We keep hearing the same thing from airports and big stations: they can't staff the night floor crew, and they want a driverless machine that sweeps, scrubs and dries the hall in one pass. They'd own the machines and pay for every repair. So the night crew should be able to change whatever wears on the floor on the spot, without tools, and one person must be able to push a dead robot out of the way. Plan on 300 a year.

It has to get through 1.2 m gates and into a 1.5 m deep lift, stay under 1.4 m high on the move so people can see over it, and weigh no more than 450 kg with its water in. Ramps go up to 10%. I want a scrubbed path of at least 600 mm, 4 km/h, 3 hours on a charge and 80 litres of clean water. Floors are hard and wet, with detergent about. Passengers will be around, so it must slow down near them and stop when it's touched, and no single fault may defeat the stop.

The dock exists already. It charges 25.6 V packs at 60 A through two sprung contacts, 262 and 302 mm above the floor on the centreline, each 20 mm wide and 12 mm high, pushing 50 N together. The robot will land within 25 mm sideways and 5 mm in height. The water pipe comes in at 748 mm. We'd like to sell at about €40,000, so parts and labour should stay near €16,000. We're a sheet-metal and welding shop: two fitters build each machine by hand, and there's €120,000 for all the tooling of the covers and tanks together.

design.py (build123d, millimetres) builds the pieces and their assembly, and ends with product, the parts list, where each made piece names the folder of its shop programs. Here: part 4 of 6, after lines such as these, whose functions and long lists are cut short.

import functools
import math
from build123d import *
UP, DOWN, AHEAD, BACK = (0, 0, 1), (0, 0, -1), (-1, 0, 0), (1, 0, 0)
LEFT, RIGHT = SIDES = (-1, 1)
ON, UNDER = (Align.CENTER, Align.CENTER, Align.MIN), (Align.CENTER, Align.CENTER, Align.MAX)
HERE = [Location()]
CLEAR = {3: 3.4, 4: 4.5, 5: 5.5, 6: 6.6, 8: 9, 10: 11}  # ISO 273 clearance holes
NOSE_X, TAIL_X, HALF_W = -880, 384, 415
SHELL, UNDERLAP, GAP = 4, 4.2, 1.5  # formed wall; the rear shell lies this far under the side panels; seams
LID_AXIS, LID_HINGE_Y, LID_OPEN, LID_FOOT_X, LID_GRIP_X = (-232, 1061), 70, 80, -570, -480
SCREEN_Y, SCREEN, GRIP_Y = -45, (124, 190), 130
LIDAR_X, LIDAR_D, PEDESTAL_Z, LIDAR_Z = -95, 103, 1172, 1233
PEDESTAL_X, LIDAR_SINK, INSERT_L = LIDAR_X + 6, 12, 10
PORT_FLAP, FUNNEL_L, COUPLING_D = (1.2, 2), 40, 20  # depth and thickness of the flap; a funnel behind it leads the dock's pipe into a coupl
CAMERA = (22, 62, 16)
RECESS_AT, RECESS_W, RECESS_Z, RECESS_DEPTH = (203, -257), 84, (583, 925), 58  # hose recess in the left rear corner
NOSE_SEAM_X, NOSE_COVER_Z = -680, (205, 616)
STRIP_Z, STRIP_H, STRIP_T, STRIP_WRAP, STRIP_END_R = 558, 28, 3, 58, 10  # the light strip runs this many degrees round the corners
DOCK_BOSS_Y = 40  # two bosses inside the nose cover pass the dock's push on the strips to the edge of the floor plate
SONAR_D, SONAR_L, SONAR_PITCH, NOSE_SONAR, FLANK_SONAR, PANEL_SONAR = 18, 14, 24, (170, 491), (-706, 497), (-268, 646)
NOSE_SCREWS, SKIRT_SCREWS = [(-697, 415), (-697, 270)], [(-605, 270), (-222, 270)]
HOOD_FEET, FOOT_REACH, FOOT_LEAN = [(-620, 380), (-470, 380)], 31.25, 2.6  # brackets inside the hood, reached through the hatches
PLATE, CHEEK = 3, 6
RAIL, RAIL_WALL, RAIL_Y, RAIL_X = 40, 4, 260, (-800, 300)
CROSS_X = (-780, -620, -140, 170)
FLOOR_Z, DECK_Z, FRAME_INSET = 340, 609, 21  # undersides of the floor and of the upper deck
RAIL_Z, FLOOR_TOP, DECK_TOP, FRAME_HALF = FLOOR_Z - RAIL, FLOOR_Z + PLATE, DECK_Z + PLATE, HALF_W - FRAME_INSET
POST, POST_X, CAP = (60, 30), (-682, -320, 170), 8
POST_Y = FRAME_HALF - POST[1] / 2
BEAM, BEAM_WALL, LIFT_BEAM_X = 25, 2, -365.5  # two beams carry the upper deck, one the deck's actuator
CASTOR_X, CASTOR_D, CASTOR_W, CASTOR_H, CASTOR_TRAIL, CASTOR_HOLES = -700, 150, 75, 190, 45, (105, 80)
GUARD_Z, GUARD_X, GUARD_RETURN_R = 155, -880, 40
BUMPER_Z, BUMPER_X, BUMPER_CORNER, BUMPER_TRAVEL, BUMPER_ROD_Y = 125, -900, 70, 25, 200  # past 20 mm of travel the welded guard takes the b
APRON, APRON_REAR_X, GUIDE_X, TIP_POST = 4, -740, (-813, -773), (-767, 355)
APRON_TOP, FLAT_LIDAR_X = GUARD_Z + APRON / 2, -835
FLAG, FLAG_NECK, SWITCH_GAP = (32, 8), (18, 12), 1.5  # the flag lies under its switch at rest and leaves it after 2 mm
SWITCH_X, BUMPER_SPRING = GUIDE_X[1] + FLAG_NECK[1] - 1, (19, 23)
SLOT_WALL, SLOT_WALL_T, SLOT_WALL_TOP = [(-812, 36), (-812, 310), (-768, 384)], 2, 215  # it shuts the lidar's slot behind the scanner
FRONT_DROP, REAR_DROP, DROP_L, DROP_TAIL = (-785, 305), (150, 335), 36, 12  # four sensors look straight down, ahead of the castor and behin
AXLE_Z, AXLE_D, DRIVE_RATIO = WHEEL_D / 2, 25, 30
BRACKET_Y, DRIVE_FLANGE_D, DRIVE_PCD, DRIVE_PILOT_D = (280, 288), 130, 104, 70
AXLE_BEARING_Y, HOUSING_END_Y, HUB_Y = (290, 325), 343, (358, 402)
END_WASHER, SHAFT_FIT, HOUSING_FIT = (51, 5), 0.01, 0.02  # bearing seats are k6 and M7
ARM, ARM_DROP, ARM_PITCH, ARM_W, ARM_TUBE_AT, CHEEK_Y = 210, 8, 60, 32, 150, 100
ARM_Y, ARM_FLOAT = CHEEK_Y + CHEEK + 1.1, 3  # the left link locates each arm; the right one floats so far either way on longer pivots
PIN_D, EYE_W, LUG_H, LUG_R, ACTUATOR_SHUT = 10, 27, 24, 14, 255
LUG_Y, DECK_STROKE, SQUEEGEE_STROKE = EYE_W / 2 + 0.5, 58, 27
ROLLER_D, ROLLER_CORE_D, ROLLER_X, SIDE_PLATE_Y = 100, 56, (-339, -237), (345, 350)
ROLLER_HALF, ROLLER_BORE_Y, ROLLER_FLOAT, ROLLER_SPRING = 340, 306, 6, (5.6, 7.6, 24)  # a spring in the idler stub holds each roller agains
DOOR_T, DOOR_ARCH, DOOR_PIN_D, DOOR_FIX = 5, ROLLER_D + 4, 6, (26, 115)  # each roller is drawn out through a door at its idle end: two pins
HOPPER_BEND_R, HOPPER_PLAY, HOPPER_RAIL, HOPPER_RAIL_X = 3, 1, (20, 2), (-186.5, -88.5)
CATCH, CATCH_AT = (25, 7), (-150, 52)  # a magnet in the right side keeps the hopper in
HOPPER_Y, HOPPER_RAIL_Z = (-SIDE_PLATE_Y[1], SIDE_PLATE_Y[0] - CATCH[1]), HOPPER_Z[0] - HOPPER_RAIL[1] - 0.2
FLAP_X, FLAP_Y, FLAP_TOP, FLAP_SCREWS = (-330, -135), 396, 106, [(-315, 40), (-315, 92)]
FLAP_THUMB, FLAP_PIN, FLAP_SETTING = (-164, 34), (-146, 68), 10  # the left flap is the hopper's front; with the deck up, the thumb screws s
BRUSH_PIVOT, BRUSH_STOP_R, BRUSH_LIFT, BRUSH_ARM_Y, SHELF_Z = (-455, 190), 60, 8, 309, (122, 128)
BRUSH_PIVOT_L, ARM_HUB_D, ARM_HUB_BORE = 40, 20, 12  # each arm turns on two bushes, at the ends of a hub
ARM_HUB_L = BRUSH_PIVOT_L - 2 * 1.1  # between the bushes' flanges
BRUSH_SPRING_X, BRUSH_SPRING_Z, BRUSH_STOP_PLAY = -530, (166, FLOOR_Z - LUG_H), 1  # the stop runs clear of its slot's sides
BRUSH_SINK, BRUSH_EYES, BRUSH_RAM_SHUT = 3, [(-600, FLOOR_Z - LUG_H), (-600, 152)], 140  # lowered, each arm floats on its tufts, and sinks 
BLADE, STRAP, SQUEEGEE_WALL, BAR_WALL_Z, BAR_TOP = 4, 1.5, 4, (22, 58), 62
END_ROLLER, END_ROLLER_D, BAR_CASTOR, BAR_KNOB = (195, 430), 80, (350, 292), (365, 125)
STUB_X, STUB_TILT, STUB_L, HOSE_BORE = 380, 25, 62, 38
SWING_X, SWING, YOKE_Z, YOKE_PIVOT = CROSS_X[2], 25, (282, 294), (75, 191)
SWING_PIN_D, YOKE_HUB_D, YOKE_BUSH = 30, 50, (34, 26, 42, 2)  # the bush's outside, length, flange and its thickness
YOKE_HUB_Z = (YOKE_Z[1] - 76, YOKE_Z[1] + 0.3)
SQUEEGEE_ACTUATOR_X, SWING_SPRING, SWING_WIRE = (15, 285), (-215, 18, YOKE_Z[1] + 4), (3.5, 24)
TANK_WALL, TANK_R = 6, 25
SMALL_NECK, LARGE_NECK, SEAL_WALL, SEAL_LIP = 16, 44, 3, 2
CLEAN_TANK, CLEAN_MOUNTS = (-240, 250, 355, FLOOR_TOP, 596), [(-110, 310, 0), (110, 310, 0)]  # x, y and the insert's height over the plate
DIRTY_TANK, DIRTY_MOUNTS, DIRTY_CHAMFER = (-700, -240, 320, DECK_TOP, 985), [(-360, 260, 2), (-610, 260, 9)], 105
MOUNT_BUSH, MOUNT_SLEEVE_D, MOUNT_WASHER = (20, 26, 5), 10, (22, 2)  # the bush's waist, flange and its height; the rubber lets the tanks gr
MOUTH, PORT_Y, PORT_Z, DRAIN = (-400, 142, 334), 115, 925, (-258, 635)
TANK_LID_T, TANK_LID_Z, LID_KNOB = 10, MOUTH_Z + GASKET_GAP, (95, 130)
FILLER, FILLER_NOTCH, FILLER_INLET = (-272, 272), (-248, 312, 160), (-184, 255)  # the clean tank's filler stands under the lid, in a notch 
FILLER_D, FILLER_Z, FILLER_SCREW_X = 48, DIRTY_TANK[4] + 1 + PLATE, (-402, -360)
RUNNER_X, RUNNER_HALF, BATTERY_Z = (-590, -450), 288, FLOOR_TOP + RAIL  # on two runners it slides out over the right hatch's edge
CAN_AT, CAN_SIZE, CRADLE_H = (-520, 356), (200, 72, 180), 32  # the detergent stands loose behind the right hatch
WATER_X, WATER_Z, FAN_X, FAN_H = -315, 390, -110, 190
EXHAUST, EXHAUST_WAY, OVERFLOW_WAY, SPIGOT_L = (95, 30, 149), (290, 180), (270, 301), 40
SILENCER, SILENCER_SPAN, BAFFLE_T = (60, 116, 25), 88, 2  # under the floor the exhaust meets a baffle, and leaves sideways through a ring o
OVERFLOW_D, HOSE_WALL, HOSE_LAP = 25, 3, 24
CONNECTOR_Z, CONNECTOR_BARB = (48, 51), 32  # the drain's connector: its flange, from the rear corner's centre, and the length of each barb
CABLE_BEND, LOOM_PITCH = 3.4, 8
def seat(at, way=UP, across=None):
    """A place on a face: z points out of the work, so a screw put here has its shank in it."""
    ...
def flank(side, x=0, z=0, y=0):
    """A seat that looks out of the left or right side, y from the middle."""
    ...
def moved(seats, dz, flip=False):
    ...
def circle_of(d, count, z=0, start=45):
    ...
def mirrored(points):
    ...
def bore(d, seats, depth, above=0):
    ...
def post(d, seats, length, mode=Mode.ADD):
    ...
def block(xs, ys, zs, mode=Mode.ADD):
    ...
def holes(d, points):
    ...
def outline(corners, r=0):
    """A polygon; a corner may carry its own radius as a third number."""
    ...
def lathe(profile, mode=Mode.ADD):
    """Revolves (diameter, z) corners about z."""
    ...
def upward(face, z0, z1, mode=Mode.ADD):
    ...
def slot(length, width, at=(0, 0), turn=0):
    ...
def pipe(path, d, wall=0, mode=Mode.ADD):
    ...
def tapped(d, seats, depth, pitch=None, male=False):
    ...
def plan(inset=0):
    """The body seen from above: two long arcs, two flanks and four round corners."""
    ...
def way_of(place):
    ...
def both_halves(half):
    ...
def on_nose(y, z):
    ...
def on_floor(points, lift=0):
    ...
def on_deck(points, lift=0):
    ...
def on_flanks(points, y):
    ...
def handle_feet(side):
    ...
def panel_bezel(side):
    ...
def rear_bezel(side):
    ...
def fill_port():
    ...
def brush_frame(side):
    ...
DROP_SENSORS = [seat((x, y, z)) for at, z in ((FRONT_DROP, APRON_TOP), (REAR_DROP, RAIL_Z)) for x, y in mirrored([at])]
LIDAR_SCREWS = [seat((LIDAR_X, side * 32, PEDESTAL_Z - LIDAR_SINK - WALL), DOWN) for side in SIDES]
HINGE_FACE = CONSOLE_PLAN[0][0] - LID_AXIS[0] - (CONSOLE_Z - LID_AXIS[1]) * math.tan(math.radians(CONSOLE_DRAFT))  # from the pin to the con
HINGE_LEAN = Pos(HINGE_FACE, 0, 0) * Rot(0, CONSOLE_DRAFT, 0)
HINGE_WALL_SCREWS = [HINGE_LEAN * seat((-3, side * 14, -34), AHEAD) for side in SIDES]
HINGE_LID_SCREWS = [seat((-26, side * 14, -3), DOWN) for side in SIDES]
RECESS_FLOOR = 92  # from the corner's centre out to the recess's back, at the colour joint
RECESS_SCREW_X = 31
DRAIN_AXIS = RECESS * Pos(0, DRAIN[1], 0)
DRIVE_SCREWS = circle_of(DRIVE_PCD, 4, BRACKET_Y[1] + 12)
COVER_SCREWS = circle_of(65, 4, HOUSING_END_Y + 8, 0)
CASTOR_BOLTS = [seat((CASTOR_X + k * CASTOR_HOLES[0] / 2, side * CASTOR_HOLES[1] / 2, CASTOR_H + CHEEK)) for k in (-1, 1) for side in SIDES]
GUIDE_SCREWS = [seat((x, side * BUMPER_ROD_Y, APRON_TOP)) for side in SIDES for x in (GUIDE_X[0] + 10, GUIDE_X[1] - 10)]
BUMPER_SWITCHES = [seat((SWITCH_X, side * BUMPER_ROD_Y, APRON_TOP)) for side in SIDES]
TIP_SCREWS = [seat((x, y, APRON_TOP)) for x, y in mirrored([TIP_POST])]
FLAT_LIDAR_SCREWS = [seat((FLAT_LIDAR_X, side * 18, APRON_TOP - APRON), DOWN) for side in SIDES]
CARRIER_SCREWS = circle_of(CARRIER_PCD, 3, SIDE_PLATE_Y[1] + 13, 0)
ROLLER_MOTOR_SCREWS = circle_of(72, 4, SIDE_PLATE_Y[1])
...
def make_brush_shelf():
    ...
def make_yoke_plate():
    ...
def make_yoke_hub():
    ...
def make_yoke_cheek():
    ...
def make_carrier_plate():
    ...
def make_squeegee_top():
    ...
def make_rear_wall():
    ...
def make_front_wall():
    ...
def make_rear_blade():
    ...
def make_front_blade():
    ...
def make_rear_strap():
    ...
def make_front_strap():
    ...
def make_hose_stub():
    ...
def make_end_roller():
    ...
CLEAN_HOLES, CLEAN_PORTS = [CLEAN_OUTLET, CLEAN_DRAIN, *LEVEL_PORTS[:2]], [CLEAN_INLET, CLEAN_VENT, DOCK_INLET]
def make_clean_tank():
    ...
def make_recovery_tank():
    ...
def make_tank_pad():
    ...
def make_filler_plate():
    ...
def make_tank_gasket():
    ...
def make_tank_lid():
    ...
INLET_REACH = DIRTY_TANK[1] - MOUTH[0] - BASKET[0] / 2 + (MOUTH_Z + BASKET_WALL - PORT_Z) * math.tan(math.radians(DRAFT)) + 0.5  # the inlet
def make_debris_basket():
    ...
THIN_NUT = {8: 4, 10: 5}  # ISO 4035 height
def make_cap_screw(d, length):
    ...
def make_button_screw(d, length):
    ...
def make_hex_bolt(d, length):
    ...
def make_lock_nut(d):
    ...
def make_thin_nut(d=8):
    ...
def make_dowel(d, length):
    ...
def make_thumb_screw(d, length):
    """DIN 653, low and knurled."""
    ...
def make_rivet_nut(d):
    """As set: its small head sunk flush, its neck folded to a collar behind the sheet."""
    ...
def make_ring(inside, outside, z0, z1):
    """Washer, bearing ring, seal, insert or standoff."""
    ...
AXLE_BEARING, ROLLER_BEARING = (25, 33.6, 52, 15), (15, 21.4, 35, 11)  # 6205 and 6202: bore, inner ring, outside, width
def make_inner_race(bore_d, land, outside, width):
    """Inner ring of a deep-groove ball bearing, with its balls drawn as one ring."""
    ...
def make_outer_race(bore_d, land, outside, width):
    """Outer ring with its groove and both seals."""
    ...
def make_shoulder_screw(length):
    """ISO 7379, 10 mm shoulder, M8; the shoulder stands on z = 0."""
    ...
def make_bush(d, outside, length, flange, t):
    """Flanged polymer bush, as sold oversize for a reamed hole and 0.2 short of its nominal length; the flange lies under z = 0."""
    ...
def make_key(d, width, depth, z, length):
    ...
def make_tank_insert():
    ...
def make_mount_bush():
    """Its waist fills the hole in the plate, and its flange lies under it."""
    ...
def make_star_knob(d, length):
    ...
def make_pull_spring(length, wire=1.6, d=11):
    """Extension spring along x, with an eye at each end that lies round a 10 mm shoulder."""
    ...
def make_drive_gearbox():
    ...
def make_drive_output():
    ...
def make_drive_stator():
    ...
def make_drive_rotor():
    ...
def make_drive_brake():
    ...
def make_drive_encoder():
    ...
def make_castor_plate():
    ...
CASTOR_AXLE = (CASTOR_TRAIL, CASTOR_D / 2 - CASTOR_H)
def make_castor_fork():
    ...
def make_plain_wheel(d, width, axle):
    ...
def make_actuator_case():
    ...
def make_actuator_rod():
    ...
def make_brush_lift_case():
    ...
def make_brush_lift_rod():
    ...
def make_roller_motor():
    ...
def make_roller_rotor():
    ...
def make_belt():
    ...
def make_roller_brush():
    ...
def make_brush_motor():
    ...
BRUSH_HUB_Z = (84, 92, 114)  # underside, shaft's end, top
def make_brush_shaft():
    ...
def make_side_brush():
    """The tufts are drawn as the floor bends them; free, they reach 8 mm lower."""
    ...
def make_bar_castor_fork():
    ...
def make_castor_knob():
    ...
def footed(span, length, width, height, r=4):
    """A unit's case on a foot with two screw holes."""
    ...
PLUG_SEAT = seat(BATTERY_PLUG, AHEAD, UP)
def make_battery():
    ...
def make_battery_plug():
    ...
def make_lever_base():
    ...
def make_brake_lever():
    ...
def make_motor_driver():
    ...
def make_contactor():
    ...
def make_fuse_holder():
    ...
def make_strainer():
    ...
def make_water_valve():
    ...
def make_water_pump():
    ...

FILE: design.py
def can_outline(grow=0):
    return outline(both_halves([(k * (CAN_SIZE[0] / 2 + grow), CAN_SIZE[1] / 2 + grow) for k in (-1, 1)]), 16 + grow)


def make_detergent_can():
    with BuildPart() as can:
        upward(can_outline(), PLATE, PLATE + CAN_SIZE[2])
        post(40, [Pos(CAN_SIZE[0] / 2 - 30, 0, PLATE + CAN_SIZE[2])], 20)
    return can.part


def make_can_cradle():
    with BuildPart() as cradle:
        upward(slot(CRADLE_SPAN + 16, 16), 0, PLATE)
        upward(can_outline(2.5), 0, CRADLE_H)
        upward(can_outline(0.5), PLATE, CRADLE_H, Mode.SUBTRACT)
        bore(CLEAR[5], [Pos(k * CRADLE_SPAN / 2, 0, PLATE) for k in (-1, 1)], PLATE)
    return cradle.part


def make_hopper_catch():
    with BuildPart() as magnet:
        lathe([(0, -5), (5, -5), (5, 0), (CATCH[0], 0), CATCH, (0, CATCH[1])])
    return magnet.part


def make_dosing_pump():
    with BuildPart() as doser:
        footed(DOSER[1], 40, 38, 30, 10)
        post(30, [Pos(0, 0, 30)], 42)
    return doser.part


def make_computer():
    with BuildPart() as computer:
        footed(COMPUTER[1], 128, 166, 56)
        with Locations((0, 0, 56)):
            with GridLocations(10, 0, 12, 1):
                Box(5, 170, 20, mode=Mode.SUBTRACT)
    return computer.part


def make_small_module(span, length, height):
    with BuildPart() as module:
        footed(span, length, span - 18, height)
    return module.part


def make_tank_seal(neck):
    """Sits in the tank's wall; the fitting that is pushed into it squeezes it by 14%."""
    hole, bore_d, z = neck + 2 * SEAL_WALL, neck - 1, -TANK_WALL
    with BuildPart() as seal:
        lathe([(bore_d, z - 3), (hole - 1, z - 3), (hole + 2, z), (hole, z), (hole, 0), (hole + 6, 0), (hole + 6, SEAL_LIP), (bore_d, SEAL_LIP)])
    return seal.part


def barbed_neck(neck):
    z = -TANK_WALL - 3
    return [(neck - 1, z - 3), (neck + 1, z), (neck, z), (neck, SEAL_LIP), (neck + 7, SEAL_LIP)]


def make_spigot(neck, d, length, inside=0):
    """With a second tail in the tank if inside gives its length."""
    z = -TANK_WALL - 6
    with BuildPart() as spigot:
        lathe([(d - 5, z - inside), *([(d, z - inside), (d, z)] if inside else []), *barbed_neck(neck), (neck + 7, SEAL_LIP + 3), (d, SEAL_LIP + 3), (d, length), (d - 5, length)])
    return spigot.part


def make_float_valve():
    """Drawn open, its float in line to pass the bushing; the float rises and shuts it 10 mm over the full switch."""
    with BuildPart() as valve:
        lathe([(7, -40), (0, -40), (0, -130), (36, -130, 8), (36, -70, 6), (10, -70), (10, -50), (36, -50), (36, -TANK_WALL - 6), *barbed_neck(LARGE_NECK),
               (LARGE_NECK + 7, SEAL_LIP + 3), (12, SEAL_LIP + 3), (12, 20), (7, 20)])
        bore(8, [seat((-18, 0, -34), AHEAD)], 18)
    return valve.part


def make_drain_connector():
    (z0, z1), d = CONNECTOR_Z, HOSE_BORE
    with BuildPart() as connector:
        lathe([(d - 5, z0 - CONNECTOR_BARB), (d - 1, z0 - CONNECTOR_BARB), (d, z0 - CONNECTOR_BARB + 2), (d, z1 + CONNECTOR_BARB - 2), (d - 1, z1 + CONNECTOR_BARB), (d - 5, z1 + CONNECTOR_BARB)])
        with BuildSketch(Plane.XY.offset(z0)):
            SlotOverall(2 * RECESS_SCREW_X + 16, d + 2 * HOSE_WALL)
            holes(d - 5, [(0, 0)])
            holes(CLEAR[5], [(side * RECESS_SCREW_X, 0) for side in SIDES])
        extrude(amount=z1 - z0)
    return connector.part


def make_drain_link():
    start = BIG_PORTS[2] * Pos(0, 0, SPIGOT_L - HOSE_LAP)
    corners = [start, start * Pos(0, 0, 110), DRAIN_AXIS * Pos(0, 0, -36), DRAIN_AXIS * Pos(0, 0, CONNECTOR_Z[0] - CONNECTOR_BARB + HOSE_LAP)]
    with BuildLine() as path:
        FilletPolyline(*(corner.position for corner in corners), radius=110)
    with BuildPart() as hose:
        pipe(path.wire(), HOSE_BORE + 2 * HOSE_WALL, HOSE_WALL)
    return hose.part


def make_float_cage():
    with BuildPart() as cage:
        post(33.08, [Pos(0, 0, -14)], 20)
        post(64, [seat((0, 32, -44), (0, -1, 0))], 120)
        post(40, [Pos(0, 0, -30)], 18)
        bore(28, [Pos(0, 0, 6)], 50)
        bore(58, [seat((0, -85, -44), (0, -1, 0))], 114)
        with Locations((0, -40, -44)):
            Box(70, 60, 30, mode=Mode.SUBTRACT)
    return cage.part


def make_level_switch():
    with BuildPart() as switch:
        lathe([(0, -60), (SMALL_NECK - 1, -60), *barbed_neck(SMALL_NECK), (SMALL_NECK + 7, 8), (0, 8)])
    return switch.part


def make_drain_cock():
    with BuildPart() as cock:
        lathe([(10, -TANK_WALL - 6), *barbed_neck(SMALL_NECK), (SMALL_NECK + 7, 26), (14, 26), (14, 40), (10, 40), (10, 22), (0, 22), (0, 12), (10, 12)])
        block((-16, 16), (-3, 3), (12, 22))  # its wings, drawn shut
    return cock.part


def make_filler_neck():
    d, bore_d = FILLER_D, HOSE_BORE - 5
    with BuildPart() as neck:
        lathe([(bore_d, -54), (HOSE_BORE, -54), (HOSE_BORE, -16), (d, -16), (d, 0), (d + 12, 0), (d + 12, 3), (d, 3), (d, 15), (d - 6, 15), (d - 6, -8), (bore_d, -16)])
    return neck.part


def make_filler_cap():
    with BuildPart() as cap:
        lathe([(FILLER_D, 4), (FILLER_D + 8, 4), (FILLER_D + 8, 19, 3), (0, 19), (0, 15), (FILLER_D, 15)])
        bore(6, circle_of(FILLER_D + 11, 10, 20), 20)
    return cap.part


COUPLING_TAIL = seat((0, 0, -FUNNEL_L - 32), BACK)


def make_dock_coupling():
    with BuildPart() as coupling:
        lathe([(12, -FUNNEL_L), (COUPLING_D, -FUNNEL_L), (COUPLING_D, -FUNNEL_L - 10), (26, -FUNNEL_L - 10), (26, -FUNNEL_L - 42), (0, -FUNNEL_L - 42), (0, -FUNNEL_L - 38), (12, -FUNNEL_L - 38)])
        post(12, moved([COUPLING_TAIL], 8), 24)
        bore(8, moved([COUPLING_TAIL], 32), 32)
    return coupling.part


def make_hose_tail():
    with BuildPart() as tail:
        lathe([(6, -7), (10, -7), (10, 0), (15, 0), (15, 6), (8.5, 6), (8.5, 22), (6, 22)])
    return tail.part


def make_drain_hose():
    """Drawn pushed together, as it is stowed; its mouth stands above a full tank."""
    z, x = DRAIN[1], RECESS_FLOOR
    with BuildLine(Plane.ZY) as line:
        FilletPolyline((CONNECTOR_Z[1] + CONNECTOR_BARB - HOSE_LAP, z), (x + 33, z), (x + 29, z + 70), (x - 24, RECESS_Z[1] - 28), radius=28)
    path, pitch = line.wire(), 9
    ends, ribs = [seat(path @ 0, path % 0), seat(path @ 1, -(path % 1))], [k * pitch / path.length for k in range(5, int(path.length / pitch) - 5)]
    with BuildPart() as hose:
        pipe(path, HOSE_BORE + 3)
        post(HOSE_BORE + 8, [seat(path @ t, path % t) for t in ribs], 2.5)
        post(HOSE_BORE + 2 * HOSE_WALL, ends[:1], 36)
        post(HOSE_BORE + 10, ends[1:], 44)  # the cuff
        pipe(path, HOSE_BORE, mode=Mode.SUBTRACT)
        post(HOSE_BORE + 4, moved(ends[1:], -7), 17)  # its plug
    return hose.part


HOLDER_H = 33.2  # from the recess's back to the hose's axis


def make_hose_holder():
    """Its jaws spring round the cuff."""
    d = HOSE_BORE + 9.6
    with BuildPart() as holder:
        block((-11, 11), (-8, 8), (0, HOLDER_H - 15))
        post(d + 6, [flank(RIGHT, 0, HOLDER_H, -8)], 16)
        bore(d, [flank(RIGHT, 0, HOLDER_H, 8)], 16)
        block((-30, 30), (-8, 8), (HOLDER_H + 9, 80), Mode.SUBTRACT)
        bore(CLEAR[5], [Pos(0, 0, 4)], 4)
        post(11, [Pos(0, 0, 4)], 10, Mode.SUBTRACT)
    return holder.part


def make_top_lidar():
    z = PEDESTAL_Z - LIDAR_SINK
    with BuildPart() as lidar:
        lathe([(0, z), (LIDAR_D, z), (LIDAR_D, PEDESTAL_Z), (0, PEDESTAL_Z)])
        bore(5, [Pos(0, s.position.Y, z) * Rot(180, 0, 0) for s in LIDAR_SCREWS], 9)
    return lidar.part


def make_lidar_window():
    with BuildPart() as window:
        lathe([(0, PEDESTAL_Z), (LIDAR_D, PEDESTAL_Z), (LIDAR_D - 2, LIDAR_Z - 17), (0, LIDAR_Z - 17)])
    return window.part


def make_lidar_cap():
    with BuildPart() as cap:
        lathe([(0, LIDAR_Z - 17), (LIDAR_D - 2, LIDAR_Z - 17), (LIDAR_D - 2, LIDAR_Z, 4), (0, LIDAR_Z)])
    return cap.part


def make_flat_lidar():
    with BuildPart() as lidar:
        lathe([(0, 0), (60, 0), (60, 18), (54, 18), (48, 44), (56, 44), (56, 56, 4), (0, 56)])
        bore(4, [seat((0, s.position.Y, 0), DOWN) for s in FLAT_LIDAR_SCREWS], 10)
    return lidar.part


def make_camera():
    with BuildPart() as camera:
        Box(*CAMERA, align=UNDER)
        fillet(camera.edges().filter_by(Axis.Z), 4)
        bore(9, [Pos(0, y, 0) for y in (-20, 0, 20)], 1)
    return camera.part


@functools.cache
def make_sonar(barrel=SONAR_D - 0.2, length=SONAR_L):
    with BuildPart() as sonar:
        lathe([(0, -length), (barrel, -length), (barrel, 0.15), (barrel + 5, 0.15), (barrel + 4, 3), (15, 3), (15, 2), (0, 2)])
    return sonar.part

def make_led_tape():
    with BuildPart() as tape:
        upward(plan(-0.1), STRIP_Z - 5, STRIP_Z + 5)
        upward(plan(2), STRIP_Z - 5, STRIP_Z + 5, Mode.SUBTRACT)
        block((NOSE_X - 5, NOSE_SEAM_X), (-350, 350), (0, 1000), Mode.INTERSECT)
    return tape.part


SWITCH_L = APRON_TOP - BUMPER_Z - FLAG[0] / 2 - SWITCH_GAP  # set by its thread and lock nut


def make_bumper_switch():
    with BuildPart() as switch:
        lathe([(0, -SWITCH_L), (12, -SWITCH_L), (12, 0), (18, 0), (18, 4), (12, 4), (12, 56), (0, 56)])
    return switch.part


def make_drop_sensor():
    """Drawn with its lower nut done up; its lens is at the lower end."""
    z = -APRON
    with BuildPart() as sensor:
        lathe([(0, 1 - DROP_L), (14, 1 - DROP_L), (14, -DROP_L), (SONAR_D, -DROP_L), (SONAR_D, z - 4), (25, z - 4), (25, z), (SONAR_D, z), (SONAR_D, DROP_TAIL), (0, DROP_TAIL)])
    return sensor.part


def make_panel_device(barrel, bezel, height, depth):
    """A switch or fitting in a round panel hole, drawn without its ring nut."""
    with BuildPart() as device:
        lathe([(0, -depth), (barrel, -depth), (barrel, 0), (bezel, 0), (bezel, height, min(2, height / 2)), (0.62 * bezel, height), (0.62 * bezel, 1), (0, 1)])
    return device.part


def make_ring_nut(barrel):
    return make_ring(barrel, barrel + 7, -SHELL - 5, -SHELL)


def make_button_head(stem, d, z0, z1):
    with BuildPart() as head:
        lathe([(0, 1.2), (stem, 1.2), (stem, z0), (d, z0), (d, z1, min(d / 4, (z1 - z0) / 2)), (0, z1)])
    return head.part


def make_stop_head():
    with BuildPart() as head:
        lathe([(0, 6), (18, 6), (18, 15), (42, 17), (42, 31, 9), (0, 31)])
    return head.part


def make_grip():
    with BuildPart() as grip:
        lathe([(0, 1.2), (18, 1.2), (18, 12), (84, 16), (104, 16, 6), (104, 30, 6), (84, 30), (76, 25), (0, 25)])
    return grip.part


def make_antenna():
    with BuildPart() as antenna:
        lathe([(0, -14), (10, -14), (10, 0), (16, 0), (16, 4), (9, 6), (7, 30, 2), (0, 30)])
    return antenna.part


def make_screen():
    with BuildPart() as screen:
        upward(outline(both_halves([(k * SCREEN[0] / 2, SCREEN[1] / 2) for k in (-1, 1)]), 8), 0, 4)
        upward(outline(both_halves([(k * (SCREEN[0] / 2 - 8.5), SCREEN[1] / 2 - 8.5) for k in (-1, 1)]), 8), -24, 0)
    return screen.part


def make_hinge_fixed():
    with BuildPart() as leaf:
        with Locations(HINGE_LEAN * Pos(-1.5, 0, -24)):
            Box(3, 44, 40)
        block((-2, HINGE_FACE - 1), (-7, 7), (-8, -4))
        post(10, [flank(RIGHT, y=-7)], 14)
        post(6, [flank(RIGHT, y=-22)], 44)
        with Locations(Rot(0, LID_OPEN, 0) * Pos(-4, 0, 1.5)):
            Box(10, 14, 3)  # the leaf stops here when the lid is open
        bore(CLEAR[4], HINGE_WALL_SCREWS, 3)
    return leaf.part


def make_hinge_moving():
    with BuildPart() as leaf:
        block((-36, 0), (-22, 22), (-3, 0))
        post(10, [flank(RIGHT, y=-22)], 44)
        block((-6, 6), (-7.2, 7.2), (-6, 6), Mode.SUBTRACT)
        bore(6, [flank(RIGHT, y=22)], 44)
        bore(CLEAR[4], HINGE_LID_SCREWS, 3)
    return leaf.part


# ---- Assembly

def actuator_frame(eyes):
    (x0, z0), (x1, z1) = eyes
    return seat((x0, 0, z0), (x1 - x0, 0, z1 - z0), (z0 - z1, 0, x1 - x0) if x1 > x0 else AHEAD), math.hypot(x1 - x0, z1 - z0)


def pair(y, t, x=0, z=0):
    """Places for a flat plate of thickness t on both sides, y from the middle."""
    return [Pos(x, -y - t, z), Pos(x, y, z)]


def each(frames, seats):
    return [frame * place for frame in frames for place in seats]


def standing(units, z=FLOOR_TOP):
    return [Pos(*at, z) for at, _ in units]


AXLES = [flank(side, 0, AXLE_Z) for side in SIDES]
ROLLER_ENDS, BEARING_ENDS = DRIVEN_ENDS + IDLE_ENDS, DRIVEN_ENDS + moved(IDLE_ENDS, DOOR_T)
ARMS = [Pos(x, 0, z) * Rot(0, ARM_DROP, 0) for x, z in DECK_FIXED + YOKE_FIXED]  # deck lower, upper; squeegee lower, upper
ARM_EYES = [flank(side, x, 0, y) for x in (0, ARM) for side, y in zip(SIDES, (ARM_Y, ARM_Y + ARM_FLOAT))]
(DECK_RAM, DECK_RAM_L), (SQUEEGEE_RAM, SQUEEGEE_RAM_L) = actuator_frame(DECK_EYES), actuator_frame(SQUEEGEE_EYES)
RAM_PINS = [flank(LEFT, x, z, -LUG_Y - CHEEK - 1) for x, z in DECK_EYES + SQUEEGEE_EYES]
BRUSHES = [brush_frame(side) for side in SIDES]
HANGER_Y, SPRING_LUG_Y = BRUSH_ARM_Y - 1.1, BRUSH_ARM_Y - 13
BRUSH_RAM_Y, BRUSH_RAM_L = BRUSH_ARM_Y - 5, math.dist(*BRUSH_EYES)
BRUSH_RAMS = [Pos(0, side * BRUSH_RAM_Y, 0) * actuator_frame(BRUSH_EYES)[0] for side in SIDES]
UPPER_RAM_PINS, LOWER_RAM_PINS = on_flanks(BRUSH_EYES[:1], BRUSH_RAM_Y - 5), moved(on_flanks(BRUSH_EYES[1:], BRUSH_ARM_Y), 0, True)
BRUSH_RAISED, BRUSH_SUNK = ((Vector(BRUSH_PIVOT) + (Vector(BRUSH_EYES[1]) - Vector(BRUSH_PIVOT)).rotate(Axis.Z, angle) - Vector(BRUSH_EYES[0])).length - BRUSH_RAM_L
                            for angle in (-BRUSH_LIFT, BRUSH_SINK))  # the rod's travel
BRUSH_SPRING_L, SWING_SPRING_L = BRUSH_SPRING_Z[1] - BRUSH_SPRING_Z[0], RAIL_Y - SWING_SPRING[1]
BUMPER = Pos(0, 0, BUMPER_Z)
RODS = each([BUMPER], ROD_SEATS)
HOOD_BRACKETS = [Pos(x, side * y, DECK_TOP) * Rot(0, 0, 90 - 90 * side) for side in SIDES for x, y in HOOD_FEET]
MOUNTS = [seat((s.position.X, s.position.Y, z), DOWN) for seats, z in ((CLEAN_INSERTS, FLOOR_Z), (DIRTY_FEET, DECK_Z)) for s in seats]
SLEEVE_L = [PLATE + MOUNT_BUSH[2] + lift for *_, lift in CLEAN_MOUNTS[:1] + DIRTY_MOUNTS]
SILENCER_SEATS, SILENCER_AT = [seat((*at, FLOOR_Z), DOWN) for at in SILENCER_SCREWS], Pos(*EXHAUST_WAY, FLOOR_Z - SILENCER[2])
BAR_CASTORS = [Pos(x, y, 0) for x, y in mirrored([BAR_CASTOR])]
END_ROLLERS = [Pos(x, y, BAR_TOP) for x, y in mirrored([END_ROLLER])]
CASTOR, FAN, LIDAR = Pos(CASTOR_X, 0, CASTOR_H), Pos(FAN_X, PORT_Y, DECK_TOP), Pos(LIDAR_X, 0, 0)
LEFT_PIVOTS, RIGHT_PIVOTS = (each(ARMS, [flank(side, x, 0, CHEEK_Y + CHEEK) for x in (0, ARM)]) for side in SIDES)
BRUSH_PINS = on_flanks([BRUSH_PIVOT], HANGER_Y) + on_flanks([BRUSH_STOP], HANGER_Y)
ARM_HUBS = on_flanks([BRUSH_PIVOT], BRUSH_ARM_Y)
LOWER_POSTS = moved(on_flanks([(BRUSH_SPRING_X, BRUSH_SPRING_Z[0])], BRUSH_ARM_Y), 0, True)
STOP_PINS, YOKE_POSTS = ([Pos(x, y, YOKE_Z[1]) for x, y in points] for points in (SWING_STOPS, mirrored([SWING_SPRING[:2]])))
SWING_END = seat((SWING_X, 0, YOKE_HUB_Z[0] - YOKE_BUSH[3] - 0.2), DOWN)
RAIL_POSTS = [seat((SWING_SPRING[0], side * RAIL_Y, RAIL_Z), DOWN) for side in SIDES]
COVER_SEATS = on_flanks(NOSE_SCREWS, FRAME_HALF) + on_flanks(SKIRT_SCREWS, FRAME_HALF)
DOCK_SEATS = moved([on_nose(side * DOCK_BOSS_Y, FLOOR_Z + PLATE / 2) for side in SIDES], -FRAME_INSET)
HANDLE_SEATS = [p for side in SIDES for p in handle_feet(side)]
WHITE_BEZELS = [bezel(side) for bezel in (panel_bezel, rear_bezel) for side in SIDES]
FILL, FILLER_TOP, CAN = fill_port(), Pos(*FILLER, FILLER_Z), Pos(*CAN_AT, FLOOR_TOP)
FLAP_FACE, HOPPER_RAIL_Y = FLAP_Y + PLATE + BLADE, (SIDE_PLATE_Y[0] - SIDE_PLATE_Y[1]) / 2

PLACES, STANDARD = {}, {}


def copies(name, shape, places=HERE):
    PLACES[name] = list(places)
    if shape.label:
        STANDARD[name] = {"bought": shape.label, "finish": "stainless steel"}
    return [place * shape for place in places]


def named(*names):
    return [f"{name}-{k + 1}" for name in names for k in range(len(PLACES[name]))]


def share(k, parts, *names):
    """The k-th of so many equal shares of each name's copies."""
    return [copy for name in names for n in [len(PLACES[name]) // parts] for copy in named(name)[k * n:(k + 1) * n]]


def pick(name, *numbers):
    return [f"{name}-{k}" for k in numbers]


def place_of(copy):
    name, _, k = copy.rpartition("-")
    return PLACES[name][int(k) - 1]


def made(material, finish, *names, **more):
    return {name: {"folder": name.lower().replace(" ", "_"), "material": material, "finish": finish, **more} for name in names}


def bought(what, finish, material, grams, threads=None, **more):
    return {"bought": what, "finish": finish, "material": material, "grams": grams, **({"threads": threads} if threads else {}), **more}


def male(d, z0, z1, pitch=None):
    return tapped(d, [Pos(0, 0, z0)], z0 - z1, pitch, True)


def join(how, many, few):
    """Each copy of many is joined to its share of few."""
    return [[a, few[k * len(few) // len(many)], how] for k, a in enumerate(many)]


def joint(kind, moves, on, at, axis, span=None, name=None, **more):
    return {"name": name or moves, "type": kind, "on": on, "moves": moves, "at": tuple(at), "axis": tuple(axis), **({"range": span} if span else {}), **more}


def spindle(moves, on, place, **more):
    return joint("hinge", moves, on, place.position, way_of(place), **more)


def pivot(moves, on, point, span=None, **more):
    return joint("hinge", moves, on, (point[0], 0, point[1]), (0, 1, 0), span, **more)


def pinned(a, b, point):
    return {"between": [a, b], "at": (point[0], 0, point[1]), "axis": (0, 1, 0)}


def put(what, way=UP, travel=100):
    """A step of the order: the named pieces come from that way."""
    return [{"put": named(what) if isinstance(what, str) else what, "from": tuple(round(c, 5) for c in way), "travel": travel}]


def led(what, *moves):
    return [{"put": named(what) if isinstance(what, str) else what, "path": moves}]


def fit(what, travel=40, way=UP):
    """Steps that bring each copy in along its own axis."""
    ways = {}
    for copy in named(what) if isinstance(what, str) else what:
        ways.setdefault(tuple(round(c, 5) + 0 for c in (place_of(copy) * Pos(way)).position - place_of(copy).position), []).append(copy)
    return [step for own, those in ways.items() for step in put(those, own, travel)]


def cable(d, finish, *route):
    """A cable or hose through corner points, each rounded to over three diameters. A body's name hands the points after it to that body."""
    body, corners = "frame", []
    for stop in route:
        if isinstance(stop, str):
            body = stop
        else:
            corners.append((body, stop.position if isinstance(stop, Location) else Vector(stop)))
    ways = [(b - a).normalized() for (_, a), (_, b) in zip(corners, corners[1:])]
    through = [(*corners[0], ways[0])]
    for (body, p), a, b in zip(corners[1:], ways, ways[1:]):
        cut = max(CABLE_BEND * d * math.tan(math.radians(a.get_angle(b)) / 2), 2)
        through += [(body, p - a * cut, a), (body, p + b * cut, b)]
    through.append((*corners[-1], ways[-1]))
    return {"d": d, "finish": finish, "through": [[body, [round(c, 1) for c in p], [round(c, 3) for c in way]] for body, p, way in through]}


def lane(way, k):
    """One of eleven places side by side in a loom."""
    a, b = (LOOM_PITCH * n for n in ((0, 0), (1, 0), (0, 1), (-1, 0), (0, -1), (1, -1), (-1, 1), (0.7, 0.7), (-0.7, -0.7), (-1.6, 0.4), (0.7, -1.4))[k])
    return [(x + a, y + b, z + a + b) for x, y, z in way]


def lead(place, depth, length):
    """From the back of a fitting straight inward."""
    return moved([place], -depth) + moved([place], -depth - length)


def rising(x, y, z, top):
    return [(x, y, z), (x, y, top)]


def aside(name, steps, *moves):
    """A group that is built on the bench and then brought in."""
    return [{"group": name, "steps": steps}, {"put": ["@" + name], "path": moves}]


if __name__ == "__main__":
    assembly = Compound(children=[
        *copies("Floor plate", make_floor_plate()),  # Floor plate
        *copies("Frame rail", make_frame_rail(), [Pos(0, side * RAIL_Y, RAIL_Z + RAIL / 2) for side in SIDES]),  # Frame rail
        *copies("Cross member", make_cross_member(), [Pos(x, 0, RAIL_Z + RAIL / 2) for x in CROSS_X]),  # Cross member
        *copies("Sill", make_sill(), pair(FRAME_HALF - PLATE, PLATE)),  # Sill
        *copies("Frame post", make_frame_post(), [Pos(x, y, 0) for x, y in mirrored([(x, POST_Y) for x in POST_X])]),  # Frame post
        *copies("Post cap", make_post_cap(), [Pos(x, y, DECK_Z - CAP) for x, y in mirrored([(x, POST_Y) for x in POST_X])]),  # Post cap
        *copies("Deck beam", make_deck_beam(), [Pos(x, 0, DECK_Z - BEAM / 2) for x in POST_X[:2]]),  # Deck beam
        *copies("Lift beam", make_lift_beam(), [Pos(LIFT_BEAM_X, 0, FLOOR_TOP + BEAM / 2)]),  # Lift beam
        *copies("Battery runner", make_battery_runner(), [Pos(x, 0, BATTERY_Z - RAIL / 2) for x in RUNNER_X]),  # Battery runner
        *copies("Mast post", make_mast_post(), [LIDAR]),  # Mast post
        *copies("Mast cap", make_mast_cap(), [Pos(LIDAR_X, 0, DECK_Z - CAP)]),  # Mast cap
        *copies("Exhaust stub", make_exhaust_stub(), on_floor([EXHAUST_WAY])),  # Exhaust stub
        *copies("Drive bracket", make_drive_bracket(), pair(BRACKET_Y[0], BRACKET_Y[1] - BRACKET_Y[0])),  # Drive bracket
        *copies("Drive gusset", make_drive_gusset(), [Pos(x, 0, 0) * Rot(0, 0, 90 - 90 * side) for side in SIDES for x in (-50, 50)]),  # Drive gusset
        *copies("Castor bracket", make_castor_bracket()),  # Castor bracket
        *copies("Deck hanger", make_deck_hanger(), pair(CHEEK_Y, CHEEK)),  # Deck hanger
        *copies("Brush hanger", make_brush_hanger(), pair(HANGER_Y - CHEEK, CHEEK)),  # Brush hanger
        *copies("Spring lug", make_spring_lug(), [p * Pos(0, CAP, 0) * Rot(180, 0, 0) for y, at in ((SPRING_LUG_Y, (BRUSH_SPRING_X, BRUSH_SPRING_Z[1])), (BRUSH_RAM_Y - 5, BRUSH_EYES[0])) for p in pair(y - CAP, CAP, *at)]),  # Spring lug
        *copies("Actuator gallows", make_actuator_gallows(), pair(LUG_Y, CHEEK)),  # Actuator gallows
        *copies("Swing pin", make_swing_pin(), [Pos(SWING_X, 0, 0)]),  # Swing pin
        *copies("Apron hanger", make_apron_hanger(), [Pos(CROSS_X[0], side * RAIL_Y, 0) for side in SIDES]),  # Apron hanger
        *copies("Apron", make_apron()),  # Apron
        *copies("Guard tube", make_guard_tube(), [Pos(0, 0, GUARD_Z)]),  # Guard tube
        *copies("Slot wall", make_slot_wall(), [Pos(0, 0, (APRON_TOP + SLOT_WALL_TOP) / 2) * Rot(90 - 90 * side, 0, 0) for side in SIDES]),  # Slot wall
        *copies("Sensor tab", make_sensor_tab(), [place * Rot(0, 0, 90 - 90 * side) for place, side in zip(DROP_SENSORS[2:], SIDES)]),  # Sensor tab
        *copies("Drop sensor", make_drop_sensor(), DROP_SENSORS),  # Drop sensor
        *copies("Drop sensor nut", make_ring_nut(SONAR_D), moved(DROP_SENSORS, -SHELL, True)),  # Drop sensor nut
        *copies("Floor nut", make_rivet_nut(5), on_floor(FLOOR_UNIT_SCREWS) + SILENCER_SEATS),  # Floor nut
        *copies("Cover nut", make_rivet_nut(5), COVER_SEATS),  # Cover nut
        *copies("Rail nut", make_rivet_nut(8), RAIL_POSTS),  # Rail nut
        *copies("Runner nut", make_rivet_nut(8), BATTERY_FEET),  # Runner nut
        *copies("Tip post", make_tip_post(), [Pos(x, y, 0) for x, y in mirrored([TIP_POST])]),  # Tip post
        *copies("Tip post screw", make_cap_screw(8, 16), TIP_SCREWS),  # Tip post screw
        *copies("Bumper tube", make_bumper_tube(), [BUMPER]),  # Bumper tube
        *copies("Bumper rod", make_bumper_rod(), RODS),  # Bumper rod
        *copies("Bumper spring", make_ring(*BUMPER_SPRING, 0, GUIDE_X[0] - ROD_X - ROD_COLLAR), moved(RODS, ROD_COLLAR)),  # Bumper spring
        *copies("Bumper guide", make_bumper_guide(), [Pos(0, side * BUMPER_ROD_Y, 0) for side in SIDES]),  # Bumper guide
        *copies("Bumper flag", make_bumper_flag(), moved(RODS, ROD_END)),  # Bumper flag
        *copies("Bumper screw", make_cap_screw(6, 30), moved(RODS, ROD_END + FLAG_L)),  # Bumper screw
        *copies("Guide screw", make_cap_screw(5, 14), GUIDE_SCREWS),  # Guide screw
        *copies("Bumper switch", make_bumper_switch(), BUMPER_SWITCHES),  # Bumper switch
        *copies("Flat lidar", make_flat_lidar(), [Pos(FLAT_LIDAR_X, 0, APRON_TOP)]),  # Flat lidar
        *copies("Flat lidar screw", make_cap_screw(4, 12), FLAT_LIDAR_SCREWS),  # Flat lidar screw
        *copies("Castor plate", make_castor_plate(), [CASTOR]),  # Castor plate
        *copies("Castor fork", make_castor_fork(), [CASTOR]),  # Castor fork
        *copies("Castor wheel", make_plain_wheel(CASTOR_D, CASTOR_W, 16), [CASTOR * flank(RIGHT, *CASTOR_AXLE)]),  # Castor wheel
        *copies("Castor bolt", make_hex_bolt(10, 25), CASTOR_BOLTS),  # Castor bolt
        *copies("Castor nut", make_lock_nut(10), moved(CASTOR_BOLTS, -CHEEK - 5, True)),  # Castor nut
        *copies("Drive gearbox", make_drive_gearbox(), AXLES),  # Drive gearbox
        *copies("Drive output", make_drive_output(), AXLES),  # Drive output
        *copies("Drive stator", make_drive_stator(), AXLES),  # Drive stator
        *copies("Drive rotor", make_drive_rotor(), AXLES),  # Drive rotor
        *copies("Drive brake", make_drive_brake(), AXLES),  # Drive brake
        *copies("Drive encoder", make_drive_encoder(), AXLES),  # Drive encoder
        *copies("Axle housing", make_axle_housing(), AXLES),  # Axle housing
        *copies("Axle shaft", make_axle_shaft(), AXLES),  # Axle shaft
        *copies("Axle bearing inner", make_inner_race(*AXLE_BEARING), each(AXLES, [Pos(0, 0, y) for y in AXLE_BEARING_Y])),  # Axle bearing inner
        *copies("Axle bearing outer", make_outer_race(*AXLE_BEARING), each(AXLES, [Pos(0, 0, y) for y in AXLE_BEARING_Y])),  # Axle bearing outer
        *copies("Seal cover", make_seal_cover(), AXLES),  # Seal cover
        *copies("Axle seal", make_ring(31.6, 47.3, 0, 7), moved(AXLES, HOUSING_END_Y + 0.5)),  # Axle seal
        *copies("Seal sleeve", make_seal_sleeve(), AXLES),  # Seal sleeve
        *copies("Seal cover screw", make_cap_screw(4, 16), each(AXLES, COVER_SCREWS)),  # Seal cover screw
        *copies("Gearbox key", make_key(*AXLE_KEYS[0]), AXLES),  # Gearbox key
        *copies("Wheel key", make_key(*AXLE_KEYS[1]), AXLES),  # Wheel key
        *copies("Drive screw", make_cap_screw(10, 30), each(AXLES, DRIVE_SCREWS)),  # Drive screw
        *copies("Wheel", make_wheel(), AXLES),  # Wheel
        *copies("Tyre", make_tyre(), AXLES),  # Tyre
        *copies("End washer", make_end_washer(), [p * Rot(90, 0, 0) for p in moved(AXLES, HUB_Y[1]) + [SWING_END]]),  # End washer
        *copies("End bolt", make_hex_bolt(10, 25), moved(moved(AXLES, HUB_Y[1]) + [SWING_END], END_WASHER[1])),  # End bolt
        *copies("Wheel cap", make_wheel_cap(), AXLES),  # Wheel cap
        *copies("Arm link", make_arm_link(), each(ARMS, [Pos(0, -ARM_Y - CHEEK, 0), Pos(0, ARM_Y + ARM_FLOAT, 0)])),  # Arm link
        *copies("Arm tube", make_arm_tube(), each(ARMS, [Pos(ARM_TUBE_AT, 0, 0)])),  # Arm tube
        *copies("Arm bush", make_bush(10, 12, 10, 18, 1), each(ARMS, ARM_EYES)),  # Arm bush
        *copies("Arm pivot", make_shoulder_screw(10), LEFT_PIVOTS),  # Arm pivot
        *copies("Long pivot", make_shoulder_screw(10 + 2 * ARM_FLOAT), RIGHT_PIVOTS),  # Long pivot
        *copies("Pivot nut", make_thin_nut(), moved(LEFT_PIVOTS + RIGHT_PIVOTS, -CHEEK, True)),  # Pivot nut
        *copies("Actuator case", make_actuator_case(), [DECK_RAM, SQUEEGEE_RAM]),  # Actuator case
        *copies("Actuator rod", make_actuator_rod(), [DECK_RAM * Pos(0, 0, DECK_RAM_L), SQUEEGEE_RAM * Pos(0, 0, SQUEEGEE_RAM_L)]),  # Actuator rod
        *copies("Actuator pin", make_shoulder_screw(40), moved(RAM_PINS, 1)),  # Actuator pin
        *copies("Actuator nut", make_lock_nut(8), moved(RAM_PINS, 1, True)),  # Actuator nut
        *copies("Clevis lug", make_clevis_lug(), pair(LUG_Y, CHEEK, *DECK_EYES[1]) + [p * Pos(0, CHEEK, 0) * Rot(180, 0, 0) for p in pair(LUG_Y, CHEEK, *SQUEEGEE_EYES[0])] + pair(LUG_Y, CHEEK, *SQUEEGEE_EYES[1])),  # Clevis lug
        *copies("Deck shroud", make_deck_shroud()),  # Deck shroud
        *copies("Left deck side", make_left_deck_side(), [Pos(0, -SIDE_PLATE_Y[1], 0)]),  # Left deck side
        *copies("Right deck side", make_right_deck_side(), [Pos(0, SIDE_PLATE_Y[0], 0)]),  # Right deck side
        *copies("Spray bar", make_spray_bar()),  # Spray bar
        *copies("Roller door", make_roller_door(), IDLE_ENDS),  # Roller door
        *copies("Door pin", make_dowel(DOOR_PIN_D, 12), each(IDLE_ENDS, DOOR_PINS)),  # Door pin
        *copies("Door knob", make_star_knob(5, 10), each(IDLE_ENDS, [DOOR_KNOB])),  # Door knob
        *copies("Deck tower", make_deck_tower(), pair(CHEEK_Y, CHEEK)),  # Deck tower
        *copies("Roller brush", make_roller_brush(), DRIVEN_ENDS),  # Roller brush
        *copies("Drive stub", make_drive_stub(), DRIVEN_ENDS),  # Drive stub
        *copies("Idler stub", make_idler_stub(), IDLE_ENDS),  # Idler stub
        *copies("Roller spring", make_ring(*ROLLER_SPRING[:2], 0, ROLLER_SPRING[2]), moved(IDLE_ENDS, ROLLER_BORE_Y)),  # Roller spring
        *copies("Roller key", make_key(*ROLLER_KEY), ROLLER_ENDS),  # Roller key
        *copies("Pulley key", make_key(*PULLEY_KEY), DRIVEN_ENDS),  # Pulley key
        *copies("Bearing carrier", make_bearing_carrier(), BEARING_ENDS),  # Bearing carrier
        *copies("Roller bearing inner", make_inner_race(*ROLLER_BEARING), moved(BEARING_ENDS, SIDE_PLATE_Y[1])),  # Roller bearing inner
        *copies("Roller bearing outer", make_outer_race(*ROLLER_BEARING), moved(BEARING_ENDS, SIDE_PLATE_Y[1])),  # Roller bearing outer
        *copies("Carrier screw", make_cap_screw(4, 18), each(BEARING_ENDS, CARRIER_SCREWS)),  # Carrier screw
        *copies("Roller pulley", make_roller_pulley(), DRIVEN_ENDS),  # Roller pulley
        *copies("Stub washer", make_ring(5.5, 18, 0, 2), moved(DRIVEN_ENDS, PULLEY_Y[1]) + moved(IDLE_ENDS, PULLEY_Y[0] + DOOR_T)),  # Stub washer
        *copies("Stub screw", make_button_screw(5, 10), moved(DRIVEN_ENDS, PULLEY_Y[1] + 2) + moved(IDLE_ENDS, PULLEY_Y[0] + DOOR_T + 2)),  # Stub screw

        *copies("Roller motor", make_roller_motor(), ROLLER_MOTORS),  # Roller motor
        *copies("Roller motor rotor", make_roller_rotor(), ROLLER_MOTORS),  # Roller motor rotor
        *copies("Roller motor screw", make_cap_screw(6, 16), each(ROLLER_MOTORS, ROLLER_MOTOR_SCREWS)),  # Roller motor screw
        *copies("Motor pulley", make_motor_pulley(), ROLLER_MOTORS),  # Motor pulley
        *copies("Pulley washer", make_ring(5.3, 15, 0, 2), moved(ROLLER_MOTORS, PULLEY_Y[1])),  # Pulley washer
        *copies("Pulley screw", make_button_screw(5, 10), moved(ROLLER_MOTORS, PULLEY_Y[1] + 2)),  # Pulley screw
        *copies("Belt", make_belt(), BELTS),  # Belt
        *copies("Belt guard", make_belt_guard(), BELTS),  # Belt guard
        *copies("Guard screw", make_cap_screw(5, 8), each(BELTS, GUARD_SCREWS)),  # Guard screw
        *copies("Flap spacer", make_flap_spacer(), on_flanks([FLAP_THUMB], 0)),  # Flap spacer
        *copies("Flap pin", make_flap_pin(), on_flanks([FLAP_PIN], 0)),  # Flap pin
        *copies("Flap holder", make_flap_holder(), pair(FLAP_Y, PLATE)),  # Flap holder
        *copies("Deck flap", make_deck_flap(), pair(FLAP_Y + PLATE, BLADE)),  # Deck flap
        *copies("Flap screw", make_button_screw(5, 8), on_flanks(FLAP_SCREWS, FLAP_FACE)),  # Flap screw
        *copies("Thumb screw", make_thumb_screw(6, 20), on_flanks([FLAP_THUMB], FLAP_FACE)),  # Thumb screw
        *copies("Hopper pan", make_hopper_pan()),  # Hopper pan
        *copies("Hopper end", make_hopper_end(), [Pos(0, HOPPER_Y[0], 0), Pos(0, HOPPER_Y[1] - PLATE, 0)]),  # Hopper end
        *copies("Hopper rail", make_hopper_rail(), [Pos(x, HOPPER_RAIL_Y, HOPPER_RAIL_Z) * Rot(0, 0, 180 * k) for k, x in enumerate(HOPPER_RAIL_X)]),  # Hopper rail
        *copies("Hopper catch", make_hopper_catch(), [flank(LEFT, *CATCH_AT, -SIDE_PLATE_Y[0])]),  # Hopper catch
        *copies("Hose tail", make_hose_tail(), HOSE_TAILS),  # Hose tail
        *copies("Brush cheek", make_brush_cheek(), pair(BRUSH_ARM_Y, CHEEK)),  # Brush cheek
        *copies("Brush shelf", make_brush_shelf(), [frame * Rot(0, 0, 90 - 90 * side) for frame, side in zip(BRUSHES, SIDES)]),  # Brush shelf
        *copies("Brush arm hub", make_brush_arm_hub(), ARM_HUBS),  # Brush arm hub
        *copies("Brush bush", make_bush(PIN_D, ARM_HUB_BORE, 10, 18, 1), each(ARM_HUBS, [Location(), seat((0, 0, ARM_HUB_L), DOWN)])),  # Brush bush
        *copies("Brush pivot", make_shoulder_screw(BRUSH_PIVOT_L), BRUSH_PINS[:2]),  # Brush pivot
        *copies("Brush stop", make_shoulder_screw(10), BRUSH_PINS[2:]),  # Brush stop
        *copies("Brush nut", make_thin_nut(), moved(BRUSH_PINS, -CHEEK, True)),  # Brush nut
        *copies("Brush motor", make_brush_motor(), BRUSHES),  # Brush motor
        *copies("Brush motor shaft", make_brush_shaft(), BRUSHES),  # Brush motor shaft
        *copies("Brush motor screw", make_cap_screw(5, 14), each(BRUSHES, BRUSH_MOTOR_SCREWS)),  # Brush motor screw
        *copies("Side brush", make_side_brush(), BRUSHES),  # Side brush
        *copies("Side brush screw", make_star_knob(6, 20), moved(BRUSHES, BRUSH_HUB_Z[0], True)),  # Side brush screw
        *copies("Brush spring", make_pull_spring(BRUSH_SPRING_L), [seat((BRUSH_SPRING_X, side * (SPRING_LUG_Y + 6.5), BRUSH_SPRING_Z[0]), (0, 1, 0), UP) for side in SIDES]),  # Brush spring
        *copies("Upper spring post", make_shoulder_screw(10), on_flanks([(BRUSH_SPRING_X, BRUSH_SPRING_Z[1])], SPRING_LUG_Y)),  # Upper spring post
        *copies("Lower spring post", make_shoulder_screw(10), LOWER_POSTS),  # Lower spring post
        *copies("Spring post nut", make_thin_nut(), moved(LOWER_POSTS, -CHEEK, True)),  # Spring post nut
        *copies("Brush lift case", make_brush_lift_case(), BRUSH_RAMS),  # Brush lift case
        *copies("Brush lift rod", make_brush_lift_rod(), moved(BRUSH_RAMS, BRUSH_RAM_L)),  # Brush lift rod
        *copies("Upper lift pin", make_shoulder_screw(10), UPPER_RAM_PINS),  # Upper lift pin
        *copies("Lower lift pin", make_shoulder_screw(10), LOWER_RAM_PINS),  # Lower lift pin
        *copies("Lift pin nut", make_thin_nut(), moved(LOWER_RAM_PINS, -CHEEK, True)),  # Lift pin nut
        *copies("Yoke plate", make_yoke_plate()),  # Yoke plate
        *copies("Yoke hub", make_yoke_hub(), [Pos(SWING_X, 0, 0)]),  # Yoke hub
        *copies("Yoke cheek", make_yoke_cheek(), pair(CHEEK_Y, CHEEK)),  # Yoke cheek
        *copies("Yoke bush", make_bush(SWING_PIN_D, *YOKE_BUSH), [Pos(SWING_X, 0, YOKE_HUB_Z[0]), seat((SWING_X, 0, YOKE_HUB_Z[1]), DOWN)]),  # Yoke bush
        *copies("Swing stop", make_shoulder_screw(10), STOP_PINS),  # Swing stop
        *copies("Swing spring", make_pull_spring(SWING_SPRING_L, *SWING_WIRE), [seat((SWING_SPRING[0], side * SWING_SPRING[1], SWING_SPRING[2]), UP, (0, side, 0)) for side in SIDES]),  # Swing spring
        *copies("Yoke spring post", make_shoulder_screw(10), YOKE_POSTS),  # Yoke spring post
        *copies("Rail spring post", make_shoulder_screw(10), RAIL_POSTS),  # Rail spring post
        *copies("Carrier plate", make_carrier_plate()),  # Carrier plate
        *copies("Carrier tower", make_carrier_tower(), pair(CHEEK_Y, CHEEK)),  # Carrier tower
        *copies("Squeegee top", make_squeegee_top()),  # Squeegee top
        *copies("Rear wall", make_rear_wall()),  # Rear wall
        *copies("Front wall", make_front_wall()),  # Front wall
        *copies("Hose stub", make_hose_stub(), [STUB]),  # Hose stub
        *copies("Rear blade", make_rear_blade()),  # Rear blade
        *copies("Front blade", make_front_blade()),  # Front blade
        *copies("Rear strap", make_rear_strap()),  # Rear strap
        *copies("Front strap", make_front_strap()),  # Front strap
        *copies("Strap screw", make_thumb_screw(4, 10), REAR_STRAP_SCREWS + moved(FRONT_STRAP_SCREWS, 0.06)),  # Strap screw
        *copies("Squeegee knob", make_star_knob(8, 20), [Pos(x, y, BAR_TOP + CHEEK) for x, y in mirrored([BAR_KNOB])]),  # Squeegee knob
        *copies("Knob nut", make_rivet_nut(8), [Pos(x, y, BAR_TOP) for x, y in mirrored([BAR_KNOB])]),  # Knob nut
        *copies("End roller", make_end_roller(), moved(END_ROLLERS, 0.2)),  # End roller
        *copies("End roller pin", make_shoulder_screw(25), END_ROLLERS),  # End roller pin
        *copies("End roller nut", make_lock_nut(8), moved(END_ROLLERS, BAR_WALL_Z[1] - BAR_TOP, True)),  # End roller nut
        *copies("Bar castor fork", make_bar_castor_fork(), BAR_CASTORS),  # Bar castor fork
        *copies("Bar castor wheel", make_plain_wheel(40, 17, 6), each(BAR_CASTORS, [flank(RIGHT, 0, 20)])),  # Bar castor wheel
        *copies("Bar castor knob", make_castor_knob(), moved(BAR_CASTORS, BAR_TOP)),  # Bar castor knob
        *copies("Bar castor nut", make_thin_nut(10), moved(BAR_CASTORS, BAR_WALL_Z[1] - THIN_NUT[10])),  # Bar castor nut
        *copies("Battery", make_battery()),  # Battery
        *copies("Battery screw", make_cap_screw(8, 20), moved(BATTERY_FEET, PLATE)),  # Battery screw
        *copies("Battery plug", make_battery_plug(), [PLUG_SEAT]),  # Battery plug
        *copies("Motor driver", make_motor_driver(), standing(DRIVERS)),  # Motor driver
        *copies("Contactor", make_contactor(), standing(CONTACTORS)),  # Contactor
        *copies("Main fuse", make_fuse_holder(), standing([FUSE])),  # Main fuse
        *copies("Fuse block", make_small_module(FUSE_BLOCK[1], 40, 34), standing([FUSE_BLOCK])),  # Fuse block
        *copies("Precharge module", make_small_module(PRECHARGE[1], 30, 30), standing([PRECHARGE])),  # Precharge module
        *copies("Charging diode", make_small_module(DIODE[1], 30, 30), standing([DIODE])),  # Charging diode
        *copies("Lever base", make_lever_base(), standing([LEVER])),  # Lever base
        *copies("Brake lever", make_brake_lever(), standing([LEVER])),  # Brake lever
        *copies("Strainer", make_strainer(), standing([STRAINER])),  # Strainer
        *copies("Water valve", make_water_valve(), standing([VALVE])),  # Water valve
        *copies("Water pump", make_water_pump(), standing([PUMP])),  # Water pump
        *copies("Can cradle", make_can_cradle(), [CAN]),  # Can cradle
        *copies("Detergent can", make_detergent_can(), [CAN]),  # Detergent can
        *copies("Dosing pump", make_dosing_pump(), standing([DOSER])),  # Dosing pump
        *copies("Floor unit screw", make_cap_screw(5, 14), on_floor(FLOOR_UNIT_SCREWS, PLATE)),  # Floor unit screw
        *copies("Clean tank", make_clean_tank()),  # Clean tank
        *copies("Recovery tank", make_recovery_tank()),  # Recovery tank
        *copies("Tank pad", make_tank_pad()),  # Tank pad
        *copies("Tank insert", make_tank_insert(), CLEAN_INSERTS + DIRTY_INSERTS),  # Tank insert
        *copies("Mount bush", make_mount_bush(), MOUNTS),  # Mount bush
        *copies("Short mount sleeve", make_ring(CLEAR[6], MOUNT_SLEEVE_D, 0, SLEEVE_L[0]), CLEAN_INSERTS),  # Short mount sleeve
        *copies("Middle mount sleeve", make_ring(CLEAR[6], MOUNT_SLEEVE_D, 0, SLEEVE_L[1]), DIRTY_FEET[:2]),  # Middle mount sleeve
        *copies("Long mount sleeve", make_ring(CLEAR[6], MOUNT_SLEEVE_D, 0, SLEEVE_L[2]), DIRTY_FEET[2:]),  # Long mount sleeve
        *copies("Mount washer", make_ring(CLEAR[6], MOUNT_WASHER[0], 0, MOUNT_WASHER[1]), moved(MOUNTS, MOUNT_BUSH[2])),  # Mount washer
        *copies("Tank screw", make_cap_screw(6, 20), moved(MOUNTS[:6], MOUNT_BUSH[2] + MOUNT_WASHER[1])),  # Tank screw
        *copies("Long tank screw", make_cap_screw(6, 30), moved(MOUNTS[6:], MOUNT_BUSH[2] + MOUNT_WASHER[1])),  # Long tank screw
        *copies("Small tank seal", make_tank_seal(SMALL_NECK), CLEAN_HOLES + LEVEL_PORTS[2:]),  # Small tank seal
        *copies("Large tank seal", make_tank_seal(LARGE_NECK), BIG_PORTS + CLEAN_PORTS),  # Large tank seal
        *copies("Small spigot", make_spigot(SMALL_NECK, 12, 20), [CLEAN_OUTLET]),  # Small spigot
        *copies("Large spigot", make_spigot(LARGE_NECK, HOSE_BORE, SPIGOT_L), [*BIG_PORTS[1:], CLEAN_INLET]),  # Large spigot
        *copies("Inlet spigot", make_spigot(LARGE_NECK, HOSE_BORE, SPIGOT_L, HOSE_LAP + 2), BIG_PORTS[:1]),  # Inlet spigot
        *copies("Inlet hose", make_ring(HOSE_BORE, HOSE_BORE + 2 * HOSE_WALL, -INLET_REACH, -TANK_WALL - 8), BIG_PORTS[:1]),  # Inlet hose
        *copies("Overflow spigot", make_spigot(LARGE_NECK, OVERFLOW_D, SPIGOT_L), [CLEAN_VENT]),  # Overflow spigot
        *copies("Float valve", make_float_valve(), [DOCK_INLET]),  # Float valve
        *copies("Level switch", make_level_switch(), LEVEL_PORTS),  # Level switch
        *copies("Drain cock", make_drain_cock(), [CLEAN_DRAIN]),  # Drain cock
        *copies("Filler plate", make_filler_plate()),  # Filler plate
        *copies("Filler screw", make_cap_screw(6, 12), moved(FILLER_SEATS, PLATE)),  # Filler screw
        *copies("Filler neck", make_filler_neck(), [FILLER_TOP]),  # Filler neck
        *copies("Filler nut", make_ring(FILLER_D, FILLER_D + 10, -PLATE - 6, -PLATE), [FILLER_TOP]),  # Filler nut
        *copies("Filler cap", make_filler_cap(), [FILLER_TOP]),  # Filler cap
        *copies("Float cage", make_float_cage(), BIG_PORTS[1:2]),  # Float cage
        *copies("Debris basket", make_debris_basket()),  # Debris basket
        *copies("Tank gasket", make_tank_gasket()),  # Tank gasket
        *copies("Tank lid", make_tank_lid()),  # Tank lid
        *copies("Tank lid knob", make_star_knob(6, 20), moved(TANK_KNOBS, TANK_LID_T)),  # Tank lid knob
        *copies("Upper deck", make_upper_deck()),  # Upper deck
        *copies("Small deck nut", make_rivet_nut(5), on_deck(DECK_NUTS[5])),  # Small deck nut
        *copies("Large deck nut", make_rivet_nut(6), on_deck(DECK_NUTS[6])),  # Large deck nut
        *copies("Deck screw", make_cap_screw(8, 12), on_deck(mirrored([(x, POST_Y) for x in POST_X[:2]]))),  # Deck screw
